Hi, I'd like us to make a pair of long-nose fishing pliers. Anglers on boats and rocks have one free hand, usually wet, and carry three tools. I want one that gets a hook out of a fish, cuts line and light leader wire, squeezes crimp sleeves and split shot, holds a small hook while a knot is pulled tight, and bends lure eyes back into line (their wire is 1.0, 1.4 or 1.7 mm). It should open by itself, to at least 35 mm at the tips. The nose has to reach 35 mm or more ahead of the joint, and its closed end can't be over 5 mm across, or it won't go into a small mouth.

Closed, it goes into our belt sheath, which is 170 x 65 x 18 mm inside. Keep it under 155 g, with somewhere to tie a 4 mm lanyard cord. A strong hand squeezes with about 300 N, some 70 mm behind the joint, and that mustn't bend anything. I'd also like it to survive 570 N there, the ISO 5745 hand force for cutting wire. It will live in salt water and sand. Owners will rinse and oil it now and then, no more.

We're planning 50,000 a year, at no more than 12 euros each to make. Remember what we are: a hand-tool forge with one furnace line, so a steel piece gets one hardening run and no second one. Assembly is two people with hand tools and a small press.

**Design reasoning**

**What the nose has to carry**

The nose sets the sizes. It must reach 35 mm past the joint and end inside 5 mm, yet take the hardest squeeze. I put the tips 49.7 mm from the pivot. With a hub of 10.3 mm radius that leaves 39.4 mm of reach. A hand 70 mm behind the pivot then presses 70/49.2 = 1.4 times as hard at the tips, so 570 N becomes 810 N on a hook held there. A 60 mm nose would reach further into a fish, but would bring the ratio down to about 1.2.

Each tip is 1.8 mm wide and 2.5 mm thick, so the closed pair is 3.6 by 2.5 mm. The jaw thickens to 8 mm at a crease 36.5 mm from the pivot, and then slowly to 10 mm. The worst plain bending lies among the teeth. About 45 mm out the section is roughly 2.0 by 4.3 mm, and 810 N x 3.75 mm gives about 1,100 MPa.

That number picks the material. Strong aluminium yields near 500 MPa and titanium alloy near 900, so both would need a thicker nose, and titanium doesn't fit 12 euros either. Hardened stainless is strong enough, but its bar costs more. I choose 42CrMo4 at 55 HRC, which yields at about 1,650 MPa, and protect it with phosphate and a resin-bonded PTFE lacquer. Sintered PTFE is out: its 400 °C would soften steel tempered at 180 °C.

With one hardening run, the cutters and the body get the same hardness. The cutters need 55 HRC, so the body has it too. I would prefer a softer, tougher body. Whether this one survives a drop on rock stays open; if it cracks, the whole lever must be tempered softer, and its cutters will dull sooner.

**Two levers from one die**

The levers cross in a lap joint, each hub 5 mm thick. A box joint, with one lever passing through the other, resists twist better, but it has to be closed hot round its partner. The lap joint also lets both levers start as the same drop forging, one turned over. One die set then serves 100,000 blanks a year, which helps the cost most.

The forging parts on its middle plane and has 5° of draft. Milling then makes the joint face, the jaw details and the spring groove. After hardening, only the bore, bearing land, head seat, tips and cutters are ground. Shallow panels thin the backs of the jaws. Inside the grip the handle thins from 10 to 6 mm. Kept at 10 mm it would add some 20 g, which uses up the mass allowance, and would leave only 1 mm of cover inside a 12 mm grip.

**Five jobs along one jaw**

Jobs that need force sit near the pivot. The cutters run from 13.4 to 23.8 mm out, where the hand's force is multiplied 3.8 times at mid-length. The crimp tooth is at 26.3 mm, the split-shot hollows at 31.2 mm, and the teeth fill the nose.

Two edges meeting line to line would miss each other as soon as the joint rocked. So the front jaw has a blade with a 0.1 mm land, closing on a 0.5 mm anvil on the rear jaw. That allows 0.2 mm of sideways error each way, against about 0.07 mm from the joint's end play.

The cut lies 3 mm in front of the joint plane, 5.5 mm from the middle of the rear hub. At 570 N by hand, wire at the very back of the cutters takes 2,980 N, and 2,980 N x 5.5 mm twists the rear lever with about 16 N m. Its corners between jaw and hub are therefore round: 1.5 mm at the foot of the shoulder and a 2.5 mm throat at the jaw's root.

The teeth have a 1.3 mm pitch and mesh 0.3 mm deep, with 0.18 mm between flanks before coating. They are not ground, so without that play they could hold the cutters open. The ground tips stand 0.01 mm proud and meet first; a light squeeze then brings the cutters together.

The crimp tooth has a 1.5 mm radius and enters a 2 mm hollow, which leaves 0.5 mm for the flattened sleeve. Lure eyes go into three slots in the rear jaw's back, 1.1, 1.5 and 1.8 mm wide. A 2 mm hole in the front jaw holds a small hook. Its wall to the jaw's back is 1.2 mm at mid-thickness and 0.8 mm at the mouths, so I don't make it larger.

**A joint that opens itself**

A leaf spring between the handles would be cheap, but it catches line and sits where the fingers go. I put a torsion coil inside the joint, half in a ring groove in each hub. The room is 2 mm wide and 6 mm high, which takes 3.7 turns of 1.2 mm stainless wire.

The coil gives about 2.2 N mm per degree and is wound 25° with the jaws open. Shut, it is wound 72° and holds at most 158 N mm, or about 930 MPa in the wire. A lug at each jaw's root stops the opening at 47° against the end of a rebate in the other hub. The rebates also let the spring groove drain and take oil.

A rivet would be the cheapest pivot, but it can't be adjusted for wear. I use a headed stainless sleeve pressed 0.02 mm tight into the rear lever, with 0.04 mm of play in the front one. An M4 screw enters it from the front. The sleeve ends 0.3 mm short of the screw's seat, so the screw sets the end play, about 0.03 mm, whatever the tolerances and the lacquer do. Wire at the very back of the cutters loads the sleeve with 570 x 70/13.4 + 570 = 3,550 N. Over 15.3 mm² that is 230 MPa in shear. Soft 420 stainless yields near 200 MPa in shear, so the sleeve must be hardened, which isn't in the model yet. Its bending and the screw's pull have to be worked out too.

**Grips**

Dipped sleeves are cheaper, but they can't form a finger guard or a lanyard eye and may creep when wet. I mould thermoplastic elastomer over each tang, which is kept free of lacquer and primed. Notches in the tang help, but the bond does most of the holding. The grip is the same above and below its parting plane, so one shape serves both levers.

**Putting it together**

The grips are moulded on the finished levers, and the post is pressed into the rear one. The slack spring drops into its greased groove. The front lever goes on about 72° open, resting on the lugs, and its channel catches the upper spring leg. Turning it shut winds the spring, and at 47° the lugs drop into their rebates. Nobody needs a winding tool. The screw is run down with locking compound, then eased until the jaws spring open without shake.

**Where it stands against the brief**

- Sheath: met. Closed, it is 151 mm long, about 59 mm wide and under 16 mm thick.
- Mass: met, at about 137 g.
- Nose: met, with 39.4 mm of reach and a 3.6 by 2.5 mm end.
- Opening: the stop allows 2 x 49.7 x sin 23.5° = 39.6 mm. Whether the spring always gets there is to be tested. Its 55 N mm of preload loses perhaps half as the legs push the coil aside in its groove, and lifting a lever against friction takes about 21 N mm. If it falls short, a coil with one turn less fits and is a third stiffer, but its 1,280 MPa when shut must be checked against the wire.
- 300 N: met in plain bending only, at about 580 MPa in the tips against 1,650. Notches, pivot and the rear lever's twist are still to be calculated.
- 570 N: to be tested, with a hardened sleeve. Plain bending stays below yield, but the slot corners, tooth roots and jaw roots may yield a little at the surface. The tooth roots are drawn sharp and need a radius.
- Lure eyes: the three wires fit their slots, with 0.1 mm of room before lacquer. Bending them, cutting, crimping, closing shot and holding a hook are to be tested.
- Lanyard: a 4 mm cord passes. The eye lies beyond the end of the steel, so its pull strength is to be tested.
- Salt water and sand: to be tested. The joint isn't sealed and the bores have only grease, so it does need the rinsing and oiling.
- One hardening run, and assembly with hand tools and a small press: met.
- 12 euros: not costed; that needs quotes before release. The shared forging, shared grip shape, coated alloy steel and simple assembly serve it.

Two more points are open. The grips spread to 125 mm at their ends when open, which is wide for a small hand, above all a wet one. If trials confirm that, a stop at 42° still gives 35 mm. The elastomer is only about 0.8 mm thick at the inner edge of each grip's mouth, and must be thickened if it peels.

design.py (build123d, millimetres) builds the pieces and their assembly, and ends with product, the parts list, where each made piece names the folder of its shop programs.

FILE: design.py
"""Forged needle-nose fishing pliers, opened by a spring inside the joint."""
from functools import cache
from math import acos, asin, atan2, cos, degrees, dist, pi, radians, sin, sqrt, tan
from random import Random

from build123d import *


# A lever's own frame: pivot on Z, jaw along +Y, jaws meet on x = 0, joint face on z = 0, hub above it.
OPEN = 47  # between the jaws at rest
PIVOT_HEIGHT = 85.4

# Forging, the same for both levers
HALF = 5  # half the head's thickness
DRAFT, LAND_STOCK, FLANK_STOCK = 5, 2.2, 1.6
HUB_R, HEEL_R, SHANK_ANGLE, SHANK_LENGTH = 10.3, 9, 35, 25
JAW_LENGTH, JAW_ROOT, TIP_WIDTH = 49.7, 8, 1.8
JAW_STOCK, JAW_CORNER = 2.2, (2, 2)  # stock on the closing face; the lap spares what lies ahead and left of the corner
TAPER_FROM, CREASE_AT = 24, 36.5  # the jaw thins gently to a crease, and then more quickly to its tip
CREASE_HALF, TIP_HALF = 4, 1.25
SHOULDER_R, SHOULDER_TOP_R = 10.5, 12.2  # step from the joint face up to the jaw
RAMP_FOOT, RAMP_TOP = 10.8, 14.7  # step from the joint face up to the shank
LAND_R = 10.5  # a raised land round the pivot
BEARING_R, LAND_DROP = 8.5, 0.1  # the hubs bear on its ground middle; its rim lies lower
LAND_TOP_R, RELIEF = 9.7, 0.6  # the land as forged, and the floor round it
PANEL_AT, PANEL, PANEL_R = (-4, 15.7), [(0, 0), (0, 26), (-7, 26), (-7, -3)], 1.2  # sunken along the back of each jaw
PANEL_HALF, PANEL_SLOPE, PANEL_WALL = 4.3, 3, 30
TANG = [(12.5, -34), (18.3, -55), (19, -69), (17, -85), (23.8, -85), (26, -68), (25.3, -54), (18.8, -28)]
TANG_HALF, TANG_THINS, TANG_R = 3, (-23, -30), 2.5
NOTCHES, NOTCH_WIDTH, NOTCH_DEPTH = (-62, -76), 4, 0.6  # across the tang, to key the grip

# Flank: the milled edge from the hub's lobe down to the grip
LOBE_END, FLANK_KNEE = Vector(HUB_R, 0).rotate(Axis.Z, 31), Vector(9.3, -1.8)
FLANK_END, FLANK_RUN_OUT = Vector(13.6, -15), 2  # inside the grip

# Open stop: a low lug at each jaw's shoulder runs in a rebate of the other hub, and meets its end on a radial face
LUG_ANGLE, LUG_WIDTH, LUG_HEIGHT, LUG_R = 150, 2.4, 1.5, 2
REBATE_FROM, REBATE_TO, REBATE_DEPTH = 180 - OPEN - LUG_ANGLE, 58, 1.7  # it also drains the spring groove and lets oil in

# Lifted onto the lugs, the levers open far enough to catch the slack spring: the shoulder's end is cut back, and nicked for the other lever's ramp
HORN_Y, NICK_D = 9.5, 3
NICK_AT = Vector(-8.5, HORN_Y - NICK_D / 2)

# Jaws. Where the levers differ, 1 is the front one and -1 the rear one
SET_BACK, ROOT_R = 0.3, 0.5  # the faces between hub, cutter and teeth stand back from the closing plane
TEETH, TOOTH_PITCH, TOOTH_CREST, TOOTH_ROOT = 12, 1.3, 0.15, 0.45  # the teeth mesh with play, so that they never hold the cutter open: crests stand beyond the closing plane, roots behind it
GROOVES_FROM = 48.7
FIRST_GROOVE = {1: GROOVES_FROM, -1: GROOVES_FROM - TOOTH_PITCH / 2}
LAST_GROOVE = {front: y - (TEETH - 1) * TOOTH_PITCH for front, y in FIRST_GROOVE.items()}
TOE_IN = 0.01  # the ground tips meet first, and a light squeeze springs the jaws shut on the cutter
SHOT_AT, SHOT_R, SHOT_DEPTH = 31.2, 1.5, 1.1  # hollows that close split shot
CRIMP_AT, CRIMP_TOOTH_R, CRIMP_HOLLOW_R = 26.3, 1.5, 2
CUTTER_FROM, CUTTER_TO = 13.4, 23.8
EDGE_Z, BEVEL_ANGLE, EDGE_LAND = 3, 49, {1: 0.1, -1: 0.5}  # the front blade closes on the middle of a wider anvil
BEVEL_Z = {front: EDGE_Z + land / 2 for front, land in EDGE_LAND.items()}
HOLLOW_DEPTH, HOLLOW_R, HOLLOW_FILLET, HOLLOW_PAST = {1: 1, -1: 0.5}, 2, 1.5, 1  # behind blade and anvil
HOLLOW_Z = {front: EDGE_Z - EDGE_LAND[front] / 2 - HOLLOW_R + HOLLOW_FILLET - sqrt(depth * (2 * HOLLOW_FILLET - depth)) for front, depth in HOLLOW_DEPTH.items()}
HOOK_HOLE_D, HOOK_HOLE_AT = 2, (-4.9, 19)
SLOTS, SLOT_R = [(25.1, 1.1, 1.6), (21.8, 1.5, 1.8), (18.2, 1.8, 2.1)], 0.5  # for tuning lures: place, width, depth
BACK_ANGLE = degrees(atan2(HEEL_R - TIP_WIDTH, JAW_LENGTH - JAW_ROOT))

# A cut twists the rear lever between jaw and hub, so the corners there are rounded
FOOT_R = HOLLOW_FILLET  # at the foot of each shoulder, and at the rebate's end toward the jaw
FOOT_PATH = SHOULDER_R + FOOT_R - HOLLOW_R
FOOT_END = LUG_ANGLE - degrees(asin((LUG_WIDTH + HOLLOW_R) / FOOT_PATH))
THROAT_AT, THROAT_R = 11.5, 2.5  # the rear jaw's root, behind the front hub

# Pivot: ISO metric thread M4 x 0.7, and a recess for an ISO 10664 T10 six-lobed key
SEAT_D, HEAD_D, HEAD_EDGE, RECESS_OUT, RECESS_IN = 9.5, 9, 0.3, 2.8, 2.05
SEAT_DEPTH, HEAD_HEIGHT, RECESS_DEPTH = 1, 2, 1.3
BORE_D, BORE_EDGE, RUN_PLAY, PRESS = 6, 0.4, 0.04, 0.02
END_PLAY, TAKE_UP = 0.03, 0.3  # the screw sets the end play; the post ends short of its head, to take up tolerances, coat and wear
THREAD_D, THREAD_PITCH, SCREW_LENGTH = 4, 0.7, 8
MOUTH_D, MOUTH_DEPTH, POST_EDGE = 4.2, 1.1, 0.2  # the post's mouth clears the screw's unthreaded neck
SEAT_Z = HALF - SEAT_DEPTH
POST_LENGTH, PRESS_LENGTH, PRESS_LEAD = 2 * SEAT_Z - TAKE_UP, 3.8, 0.2
BARREL = [((BORE_D + PRESS) / 2, 0), ((BORE_D + PRESS) / 2, -PRESS_LENGTH),
          ((BORE_D - RUN_PLAY) / 2, -PRESS_LENGTH - PRESS_LEAD), ((BORE_D - RUN_PLAY) / 2, -POST_LENGTH)]

# Opening spring, and the groove for half of it in each hub
WIRE_D, COIL_R, COIL_PITCH, TURNS, LEG, PRELOAD = 1.2, 6.5, 1.25, 3.7, 5.5, 25
GROOVE_WIDTH, GROOVE_DEPTH = 2, 3
LEG_ANGLE = 90 - 180 * (TURNS % 1)  # where the front leg leaves the coil, with the jaws open
LEG_TIP = Vector(COIL_R + WIRE_D / 2, -LEG).rotate(Axis.Z, LEG_ANGLE - OPEN / 2)  # bears on the outer wall of its channel
CHANNEL_ANGLE = degrees(atan2(LEG_TIP.Y, LEG_TIP.X) + acos((COIL_R + GROOVE_WIDTH / 2) / LEG_TIP.length))

# Grip, in its lever's frame. Sections: inner edge, outer edge, fullness (2 is an ellipse) and half thickness
SECTIONS = [
    ((4, -23.2), (15.4, -9), 6, 6.9), ((3.6, -24.4), (17, -8.4), 5, 7.1), ((3.7, -26), (20, -9.3), 4, 7.2),
    ((4.1, -27.6), (22.8, -10.5), 3.3, 7.2), ((4.8, -28.8), (23.2, -12.3), 3, 7.2), ((6, -30.4), (22.1, -16.5), 2.8, 7.1),
    ((7.6, -33), (21.6, -23), 2.7, 6.8), ((9.3, -36.4), (22.4, -31), 2.7, 6.4), ((11.3, -41.5), (24.8, -38.5), 2.7, 6),
    ((13.4, -48.5), (26.7, -45.5), 2.7, 6), ((14.9, -55.7), (28.1, -52.7), 2.7, 6), ((15.6, -63), (29, -60), 2.7, 6),
    ((15.6, -70), (29.2, -67), 2.7, 6), ((14.6, -77.5), (29, -74.5), 2.7, 6), ((13, -85), (28, -81.7), 2.7, 5.6),
    ((11.4, -88), (27, -86), 2.7, 4.8), ((10.6, -90.7), (26, -89.7), 2.7, 4), ((11.6, -93), (25.5, -93), 2.7, 3.7),
    ((14.5, -96), (25.3, -96), 2.7, 3.5), ((17, -99), (24.9, -99), 2.5, 3), ((18.3, -100.8), (23.7, -100.8), 2.2, 2.1),
    ((20, -101.6), (22, -101.6), 2, 0.9)]
RINGS, RING_WIDTH, RING_DEPTH = (8, 10, 12, 14), 3, 0.8  # the sections that have a groove all round
EYE, EYE_R = [(14.8, -90.4), (21.9, -88.5), (21.7, -99.3)], 1.3
EYE_FLARE = [(1.2, 0.1), (2.4, 0.45), (3.6, 1.2), (4.8, 2.4)]  # height, widening
OVAL_AT, OVAL_SIZE, OVAL_ANGLE = (14, -28.6), (2.4, 5.2), 8
OVAL_TAPER = [(5.7, 1), (8.2, -0.8)]  # height, widening
THUMB_AT, THUMB_SIZE, PAD_HEIGHT = (19, -24.3), (7.5, 4.3), 0.8
PEBBLE, PEBBLE_GAP, PEBBLE_HEIGHT = 2.5, 0.1, 0.2  # the pebbles are scattered at random
PEBBLE_RINGS = [(0.4, 0, 0, -1.4), (1, 0, 1, -0.05), (1, 0.18, 0.8, 0.12), (0.4, 0, 0, 0.26)]  # root to crown: size, inset, share of the skin's curve, height


def back_plane(y):
    """On the back of the jaw at y, with X pointing into the metal."""
    return Plane((-HEEL_R + (y - JAW_ROOT) * tan(radians(BACK_ANGLE)), y), Vector(1, 0).rotate(Axis.Z, -BACK_ANGLE), (0, 0, 1))


@cache
def lap_room():
    """What the die leaves free for the other lever's hub: a ramp, a floor with a raised land, and the jaw's shoulder."""
    with BuildPart() as room:
        with BuildSketch(Plane.XZ.rotated((0, 0, -SHANK_ANGLE))):
            Polygon((-RAMP_TOP, RELIEF), (RAMP_FOOT, RELIEF), (RAMP_TOP, -HALF), (RAMP_TOP, -2 * HALF), (-RAMP_TOP, -2 * HALF), align=None)
        extrude(amount=18, both=True)
        with BuildSketch(Plane.XY.offset(RELIEF)):  # the jaw keeps its full thickness
            with Locations(JAW_CORNER):
                Rectangle(30, 30, align=(Align.MAX, Align.MIN))
        extrude(amount=-3 * HALF, taper=DRAFT, mode=Mode.SUBTRACT)
        with Locations((0, 0, -LAND_STOCK)):
            Cone(LAND_TOP_R, LAND_R, LAND_STOCK + RELIEF, align=(Align.CENTER, Align.CENTER, Align.MIN), mode=Mode.SUBTRACT)
            Cone(SHOULDER_TOP_R, LAND_TOP_R, HALF - LAND_STOCK, align=(Align.CENTER, Align.CENTER, Align.MAX))
    return room.part


@cache
def forging():
    heel = Vector(-HEEL_R, 0).rotate(Axis.Z, SHANK_ANGLE)
    shank = heel + Vector(0, -SHANK_LENGTH).rotate(Axis.Z, SHANK_ANGLE)
    lobe_start = Vector(JAW_STOCK, sqrt((HUB_R + FLANK_STOCK) ** 2 - JAW_STOCK**2))
    lobe_end = LOBE_END.normalized() * (HUB_R + FLANK_STOCK)
    side = [(JAW_LENGTH, TIP_HALF), (CREASE_AT, CREASE_HALF), (TAPER_FROM, HALF), (TANG_THINS[0], HALF), (TANG_THINS[1], TANG_HALF)]
    for y in NOTCHES:
        side += [(y + NOTCH_WIDTH / 2, TANG_HALF), (y, TANG_HALF - NOTCH_DEPTH), (y - NOTCH_WIDTH / 2, TANG_HALF)]
    side = [(JAW_LENGTH + 1, TIP_HALF), *side, (-90, TANG_HALF)]
    with BuildPart() as blank:
        with BuildSketch():
            with BuildLine():
                Polyline(lobe_start, (JAW_STOCK / 2, JAW_LENGTH), (-TIP_WIDTH, JAW_LENGTH), (-HEEL_R, JAW_ROOT), (-HEEL_R, 0))
                RadiusArc((-HEEL_R, 0), heel, -HEEL_R)
                FilletPolyline(heel, shank, *TANG, FLANK_END + (FLANK_STOCK, 0), FLANK_KNEE + (FLANK_STOCK, 0), lobe_end, radius=TANG_R)
                RadiusArc(lobe_end, lobe_start, -HUB_R - FLANK_STOCK)
            make_face()
        extrude(amount=HALF + 1, dir=(0, 0, 1), taper=DRAFT)
        mirror(about=Plane.XY)
        with BuildSketch(Plane.YZ):
            Polygon(*side, *[(y, -z) for y, z in reversed(side)], align=None)
        extrude(amount=40, both=True, mode=Mode.INTERSECT)
        with BuildPart(mode=Mode.SUBTRACT):
            with BuildSketch(Plane(Location((*PANEL_AT, PANEL_HALF), (-PANEL_SLOPE, 0, 0)))) as panel:
                Polygon(*PANEL, align=None)
                fillet(panel.vertices(), PANEL_R)
            extrude(amount=2.5, taper=-PANEL_WALL)
            mirror(about=Plane.XY)
        add(lap_room(), mode=Mode.SUBTRACT)
    return blank.part


@cache
def jointed():
    """The forging with its joint, which is the same in both levers."""
    with BuildPart() as piece:
        add(forging())
        Cylinder(BEARING_R, HALF, align=(Align.CENTER, Align.CENTER, Align.MAX), mode=Mode.SUBTRACT)
        with BuildSketch(Plane.XY.offset(LAND_DROP)) as rim:  # rim of the land, and the shoulder; the lug stays standing
            Circle(SHOULDER_R)
            with Locations(lug := Rot(Z=LUG_ANGLE) * Pos(X=COIL_R)):
                Rectangle(SHOULDER_R, LUG_WIDTH, align=(Align.MIN, Align.MAX), mode=Mode.SUBTRACT)
            fillet(rim.vertices().sort_by(Axis.Y)[-1], LUG_R)
            Circle(BEARING_R, mode=Mode.SUBTRACT)
            with Locations(lug):  # run-out ahead of the stop face
                Rectangle(SHOULDER_R, 2 * LUG_R, align=(Align.MIN, Align.MIN))
        extrude(amount=-HALF - LAND_DROP, mode=Mode.SUBTRACT)
        with BuildPart(mode=Mode.SUBTRACT) as foot:  # the shoulder rises from the rim by a radius
            with BuildSketch(Plane.XY.offset(LAND_DROP)):
                SlotArc(Edge.make_circle(FOOT_PATH, start_angle=REBATE_TO, end_angle=FOOT_END), 2 * HOLLOW_R)
            extrude(amount=-HALF - LAND_DROP)
            fillet(foot.edges().group_by(Axis.Z)[-1], FOOT_R)
        with Locations((0, 0, -LUG_HEIGHT)):  # top of the lug, and the shoulder's end
            Box(SHOULDER_R, HORN_Y, HALF, align=(Align.MAX, Align.MIN, Align.MAX), mode=Mode.SUBTRACT)
        with BuildSketch(Plane.XY.offset(RELIEF)):
            SlotCenterPoint(NICK_AT - (NICK_D, 0), NICK_AT, NICK_D)
        extrude(amount=-HALF, mode=Mode.SUBTRACT)
        with BuildPart(mode=Mode.SUBTRACT) as rebate:  # for the other lever's lug
            with BuildSketch():
                Polygon((0, 0), *[Vector(2 * HUB_R, 0).rotate(Axis.Z, angle) for angle in (REBATE_FROM, REBATE_TO)], align=None)
                Circle(COIL_R, mode=Mode.SUBTRACT)
            extrude(amount=REBATE_DEPTH, both=True)
            fillet(rebate.edges().group_by(Axis.Z)[-1].sort_by(Axis.Y)[-1], FOOT_R)
        with BuildSketch():  # spring groove, and the channel for the spring's leg
            Circle(COIL_R + GROOVE_WIDTH / 2)
            Circle(COIL_R - GROOVE_WIDTH / 2, mode=Mode.SUBTRACT)
            with Locations(Rot(Z=CHANNEL_ANGLE)):
                SlotCenterPoint((COIL_R, -LEG / 2), (COIL_R, 0), GROOVE_WIDTH)
        extrude(amount=GROOVE_DEPTH, mode=Mode.SUBTRACT)
        with Locations((0, 0, HALF)):
            CounterBoreHole(BORE_D / 2, SEAT_D / 2, SEAT_DEPTH)
        chamfer(piece.edges().sort_by_distance((0, 0, SEAT_Z))[0], BORE_EDGE)
    return piece.part


@cache
def lever(front):
    """With flank, teeth and cutter. front is 1 where the hub's outer face looks to the front, else -1."""
    root = Vector(-SET_BACK, sqrt(HUB_R**2 - SET_BACK**2))
    run_out = FLANK_END + (FLANK_END - FLANK_KNEE).normalized() * FLANK_RUN_OUT
    first, last = FIRST_GROOVE[front], LAST_GROOVE[front]
    with BuildPart() as piece:
        add(jointed())
        with BuildSketch() as waste:  # flank, lobe and closing face
            with BuildLine():
                Polyline(root, (-SET_BACK, CUTTER_FROM), (0, CUTTER_FROM), (0, CUTTER_TO), (-SET_BACK, CUTTER_TO), (-SET_BACK, last),
                         (TOOTH_CREST, last), (TOOTH_CREST, first), (TOE_IN, first), (TOE_IN, JAW_LENGTH + 1), (25, JAW_LENGTH + 1))
                FilletPolyline((25, JAW_LENGTH + 1), run_out + (run_out - FLANK_KNEE).rotate(Axis.Z, 90), run_out, FLANK_KNEE, LOBE_END, radius=FLANK_RUN_OUT)
                RadiusArc(LOBE_END, root, -HUB_R)
            make_face()
            fillet(waste.vertices().sort_by_distance(root)[0], ROOT_R)
            with Locations(*[(1 - TOOTH_ROOT, first - k * TOOTH_PITCH) for k in range(TEETH)]):
                RegularPolygon(1, 4)
            with Locations((SHOT_R - SHOT_DEPTH, SHOT_AT)):
                Circle(SHOT_R)
            with Locations((front * SET_BACK, CRIMP_AT)):
                if front > 0:
                    Circle(CRIMP_HOLLOW_R)
                else:
                    Circle(CRIMP_TOOTH_R, mode=Mode.SUBTRACT)
            if front < 0:  # the throat takes the place of the set-back face and its small root
                with Locations((-SET_BACK, THROAT_AT)):
                    Rectangle(SET_BACK, 2 * (CUTTER_FROM - THROAT_AT), align=(Align.MIN, Align.CENTER), mode=Mode.SUBTRACT)
                    SlotCenterPoint((2 * THROAT_R, 0), (THROAT_R, 0), 2 * THROAT_R)
        extrude(amount=HALF, both=True, mode=Mode.SUBTRACT)
        with BuildSketch(Plane.XZ.offset(-CUTTER_FROM)):  # bevel
            Polygon((0, front * BEVEL_Z[front]), (0, front * HALF), ((BEVEL_Z[front] - HALF) / tan(radians(BEVEL_ANGLE)), front * HALF), align=None)
        extrude(amount=CUTTER_TO - CUTTER_FROM, dir=(0, 1, 0), mode=Mode.SUBTRACT)
        with BuildPart(mode=Mode.SUBTRACT) as hollow:
            with BuildSketch(Plane.YZ.offset(-HOLLOW_DEPTH[front])):
                with Locations(((CUTTER_FROM + CUTTER_TO) / 2, front * (HOLLOW_Z[front] + HOLLOW_R - 1.5 * HALF))):
                    RectangleRounded(CUTTER_TO - CUTTER_FROM + 2 * HOLLOW_PAST, 3 * HALF, HOLLOW_R)
            extrude(amount=HOLLOW_R)
            fillet(hollow.edges().group_by(Axis.X)[0], HOLLOW_FILLET)
    return piece.part


def make_front_lever():
    with BuildPart() as piece:
        add(lever(1))
        with Locations(HOOK_HOLE_AT):
            Hole(HOOK_HOLE_D / 2)
    return piece.part


def make_rear_lever():
    with BuildPart() as piece:
        add(lever(-1))
        for y, width, depth in SLOTS:
            with BuildSketch(back_plane(y)):
                RectangleRounded(2 * depth, width, SLOT_R)
            extrude(amount=HALF, both=True, mode=Mode.SUBTRACT)
    return piece.part


def head():
    """The low head of screw and post, standing on z = 0."""
    with BuildPart() as disc:
        Cylinder(HEAD_D / 2, HEAD_HEIGHT, align=(Align.CENTER, Align.CENTER, Align.MIN))
        chamfer(disc.edges().sort_by(Axis.Z)[-1], HEAD_EDGE)
    return disc.part


def make_post():
    """Pressed into the rear lever, and a journal for the front one"""
    with BuildPart() as post:
        add(head())
        with BuildSketch(Plane.XZ):
            Polygon((0, 0), *BARREL, (0, -POST_LENGTH), align=None)
        revolve(axis=Axis.Z)
        chamfer(post.edges().sort_by(Axis.Z)[0], POST_EDGE)
        with Locations(Location((0, 0, -POST_LENGTH), (180, 0, 0))):
            CounterBoreHole(THREAD_D / 2, MOUTH_D / 2, MOUTH_DEPTH)
    return post.part


def recess():
    """Points along the outline of the six-lobed recess."""
    mean, lobe = (RECESS_OUT + RECESS_IN) / 4, (RECESS_OUT - RECESS_IN) / 4
    return [tuple(Vector(mean + lobe * cos(radians(6 * a)), 0).rotate(Axis.Z, a))[:2] for a in range(0, 360, 10)]


def make_screw():
    """Run down until the levers no longer shake but still spring open; locking compound on its thread keeps the setting."""
    with BuildPart() as screw:
        add(head())
        Cylinder(THREAD_D / 2, SCREW_LENGTH, align=(Align.CENTER, Align.CENTER, Align.MAX))
        with BuildSketch(Plane.XY.offset(HEAD_HEIGHT)):
            with BuildLine():
                Spline(*recess(), periodic=True)
            make_face()
        extrude(amount=RECESS_DEPTH, dir=(0, 0, -1), mode=Mode.SUBTRACT)
    return screw.part


def spring_path():
    """Left-handed, so that closing the jaws winds it tighter."""
    rise = TURNS * COIL_PITCH
    coil = Rot(Z=180 - LEG_ANGLE) * Helix(COIL_PITCH, rise, COIL_R, (0, 0, -rise / 2), lefthand=True)
    rear, front = (Vector(0, -LEG).rotate(Axis.Z, side * LEG_ANGLE) for side in (-1, 1))
    return Wire([Line(coil @ 0 + rear, coil @ 0), coil, Line(coil @ 1, coil @ 1 + front)])


def make_spring():
    path = spring_path()
    with BuildPart() as spring:
        with BuildSketch(Plane(path @ 0, z_dir=path % 0)):
            Circle(WIRE_D / 2)
        sweep(path=path)
    return spring.part


def arch(inner, outer, fullness, high, inset):
    """A section of the grip's upper half, drawn on a little past the parting plane."""
    a, b, points = Vector(inner), Vector(outer), []
    for k in range(-1, 14):
        c, s = cos(k * pi / 12), sin(k * pi / 12)
        r = (abs(c) ** fullness + abs(s) ** fullness) ** (-1 / fullness)
        points.append((a + b) / 2 + (b - a).normalized() * ((b - a).length / 2 - inset) * r * c + (0, 0, (high - inset) * r * s))
    return Wire([Edge.make_spline(points, parameters=list(range(15))), Edge.make_line(points[-1], points[0])])


def grip_body(inset):
    return Solid.make_loft([arch(*section, inset) for section in SECTIONS]).split(Plane.XY)

def pebbles(skin):
    """Low cushions scattered over a face; each reaches half way to its neighbours, or to the face's edge."""
    border = [tuple(edge @ (k / n)) for edge in skin.edges() for n in [int(2 * edge.length) + 1] for k in range(n)]
    dice, seeds = Random(1), []
    for _ in range(int(8 * skin.area)):
        p = tuple(skin.position_at(dice.random(), dice.random()))
        if all(dist(p, q) > PEBBLE for q in seeds) and all(dist(p, q) > PEBBLE / 3 for q in border):
            seeds.append(p)
    seeds = [p for p in seeds if skin.is_inside(p)]
    ways = [(cos(k * pi / 8), sin(k * pi / 8)) for k in range(16)]
    for p in seeds:
        on = Plane(p, z_dir=skin.normal_at(Vector(p)))
        walls = [tuple(on.to_local_coords(Vector(q)) * share) for points, share in ((seeds, 0.5), (border, 1)) for q in points if 0 < dist(p, q) * share < PEBBLE]
        reach = [1 / max(1.1 / PEBBLE, *((x * c + y * s) / (x * x + y * y) for x, y, _ in walls)) for c, s in ways]
        reach = [min(r, (a + 4 * r + b) / 6) - PEBBLE_GAP / 2 for a, r, b in zip(reach[-1:] + reach, reach, reach[1:] + reach)]
        rim = [on.to_local_coords(skin.location_at(on.from_local_coords((r * c, r * s))).position) for r, (c, s) in zip(reach, ways)]
        rings = [[on.from_local_coords(Vector(q.X, q.Y) * (size - inset / q.length) + (0, 0, q.Z * bend + z)) for q in rim] for size, inset, bend, z in PEBBLE_RINGS]
        yield Solid.make_loft([Wire([Edge.make_spline(ring, periodic=True, parameters=list(range(17)))]) for ring in rings], ruled=True)


@cache
def grip_half():
    """The outside of the grip above its parting plane."""
    with BuildPart() as half:
        add(grip_body(PEBBLE_HEIGHT))
        for inner, outer, *shape in (SECTIONS[k] for k in RINGS):
            on = Plane((Vector(inner) + outer) / 2, Vector(outer) - inner, (0, 0, 1))
            steps = [(on.y_dir * k * (RING_WIDTH / 2 + 0.1), -RING_DEPTH if k else RING_DEPTH) for k in (-1, 0, 1)]
            waist = Solid.make_loft([arch(step + inner, step + outer, *shape, inset) for step, inset in steps])
            with BuildPart(on, mode=Mode.SUBTRACT):
                Box(24, RING_WIDTH, 20)
                add(on.to_local_coords(waist), mode=Mode.SUBTRACT)
        for z, flare in [(-0.5, 0), *EYE_FLARE]:  # lanyard eye
            with BuildSketch(Plane.XY.offset(z)) as eye:
                Polygon(*EYE, align=None)
                fillet(eye.vertices(), EYE_R)
                if flare:
                    offset(amount=flare)
        loft(mode=Mode.SUBTRACT)
        with BuildPart():  # smooth pads on the face and under the thumb
            for z, grow in OVAL_TAPER:
                with BuildSketch(Plane.XY.offset(z)):
                    with Locations(OVAL_AT):
                        Ellipse(OVAL_SIZE[0] + grow, OVAL_SIZE[1] + grow, rotation=OVAL_ANGLE)
            loft()
            with BuildSketch(Plane.YZ.offset(THUMB_AT[0])):
                with Locations((THUMB_AT[1], 0)):
                    Ellipse(*THUMB_SIZE)
            extrude(amount=6)
            add(grip_body(PEBBLE_HEIGHT - PAD_HEIGHT), mode=Mode.INTERSECT)
    skins = [face for face in half.faces() if face.geom_type != GeomType.PLANE and face.area > 150]
    return half.part.fuse(Compound([pebble for skin in skins for pebble in pebbles(skin)]))


def make_grip():
    """Moulded on the tang; one shape serves both levers."""
    half = grip_half()
    with BuildPart() as grip:
        add(half)
        add(lever(1), mode=Mode.SUBTRACT)
        mirror(about=Plane.XY)
    return grip.part


if __name__ == "__main__":
    pivot = Location((0, 0, PIVOT_HEIGHT), (90, 0, 0))
    front = pivot * Rot(Z=OPEN / 2)
    rear = pivot * Rot(Y=180) * Rot(Z=OPEN / 2)
    grip = make_grip()
    assembly = Compound(children=[
        rear * make_rear_lever(),  # Rear lever-1
        front * make_front_lever(),  # Front lever-1
        rear * grip,  # Grip-1
        front * grip,  # Grip-2
        rear * Pos(Z=SEAT_Z) * make_post(),  # Pivot post-1
        pivot * Pos(Z=SEAT_Z + END_PLAY) * make_screw(),  # Pivot screw-1
        pivot * make_spring(),  # Spring-1
    ])
    rear_tip, front_tip = ((pivot * Pos(spring_path() @ end)).position for end in (0, 1))
    product = {
        "name": "Forged needle-nose fishing pliers",
        "yearly": 50000,
        "pieces": {
            "Rear lever": {"folder": "rear_lever", "material": "alloy steel 42CrMo4", "finish": "#5e5e62 paint"},
            "Front lever": {"folder": "front_lever", "material": "alloy steel 42CrMo4", "finish": "#5e5e62 paint"},
            "Grip": {"folder": "grip", "material": "TPE", "finish": "#e23a40 plastic"},
            "Pivot post": {"folder": "pivot_post", "material": "stainless steel 420", "finish": "blackened steel",
                           "threads": [{"male": False, "d": THREAD_D, "pitch": THREAD_PITCH, "from": [0, 0, MOUTH_DEPTH - POST_LENGTH], "to": [0, 0, HEAD_HEIGHT]}]},
            "Pivot screw": {"folder": "pivot_screw", "material": "stainless steel 316", "finish": "blackened steel",
                            "threads": [{"male": True, "d": THREAD_D, "pitch": THREAD_PITCH, "from": [0, 0, -SCREW_LENGTH], "to": [0, 0, -THREAD_PITCH]}]},
            "Spring": {"folder": "spring", "material": "stainless spring steel 301", "finish": "stainless steel", "flexible": True},
        },
        "bodies": {"rear": ["Rear lever-1", "Grip-1", "Pivot post-1", "Pivot screw-1", "Spring-1"], "front": ["Front lever-1", "Grip-2"]},
        "joins": [
            # Each tang is kept free of the lacquer and primed, so that the elastomer bonds to it
            ["Grip-1", "Rear lever-1", "overmould"],
            ["Grip-2", "Front lever-1", "overmould"],
            ["Pivot post-1", "Rear lever-1", "press"],
            ["Pivot screw-1", "Pivot post-1", "glue"],  # removable locking compound in the thread
        ],
        "joints": [{"name": "squeeze", "type": "hinge", "on": "rear", "moves": "front", "at": pivot.position, "axis": [0, 1, 0], "range": [0, OPEN]}],
        "stops": [{"joint": "squeeze", "at": angle, "between": ["Front lever-1", "Rear lever-1"]} for angle in (0, OPEN)],
        "springs": [{"copy": "Spring-1", "from": ["rear", rear_tip], "to": ["front", front_tip]}],
        "order": [
            {"put": ["Rear lever-1"]},
            {"put": ["Grip-1"], "in_place": "poured"},  # injection moulded round the tang
            {"put": ["Pivot post-1"], "from": [0, 1, 0], "travel": 15},
            {"put": ["Spring-1"], "from": [0, -1, 0], "travel": 15},
            {"group": "front half", "steps": [{"put": ["Front lever-1"]}, {"put": ["Grip-2"], "in_place": "poured"}]},  # injection moulded likewise
            # Laid on the lugs at OPEN + PRELOAD, where its channel takes the slack leg, and turned shut until the lugs drop into the rebates
            {"put": ["@front half"], "from": [0, -1, 0], "travel": 20},
            {"put": ["Pivot screw-1"], "from": [0, -1, 0], "travel": 15},
        ],
        "show": [{"move": {"squeeze": angle}, "seconds": seconds} for angle, seconds in ((OPEN, 2), (0, 1), (OPEN, 1.5), (0, 1.5))],
        "stands": False,
        # 570 N is the ISO 5745 hand force with wire in the cutters; 70 mm from the pivot it presses a hook in the tips with 810 N
        "spec": {"size": [125, None, 131], "grams": 137, "loads": [
            {"joint": "squeeze", "newtons": 570},
            {"on": "Rear lever-1", "newtons": 810, "way": -Plane(rear).x_dir, "at": (rear * Pos(Y=JAW_LENGTH - 0.5)).position}]},
    }
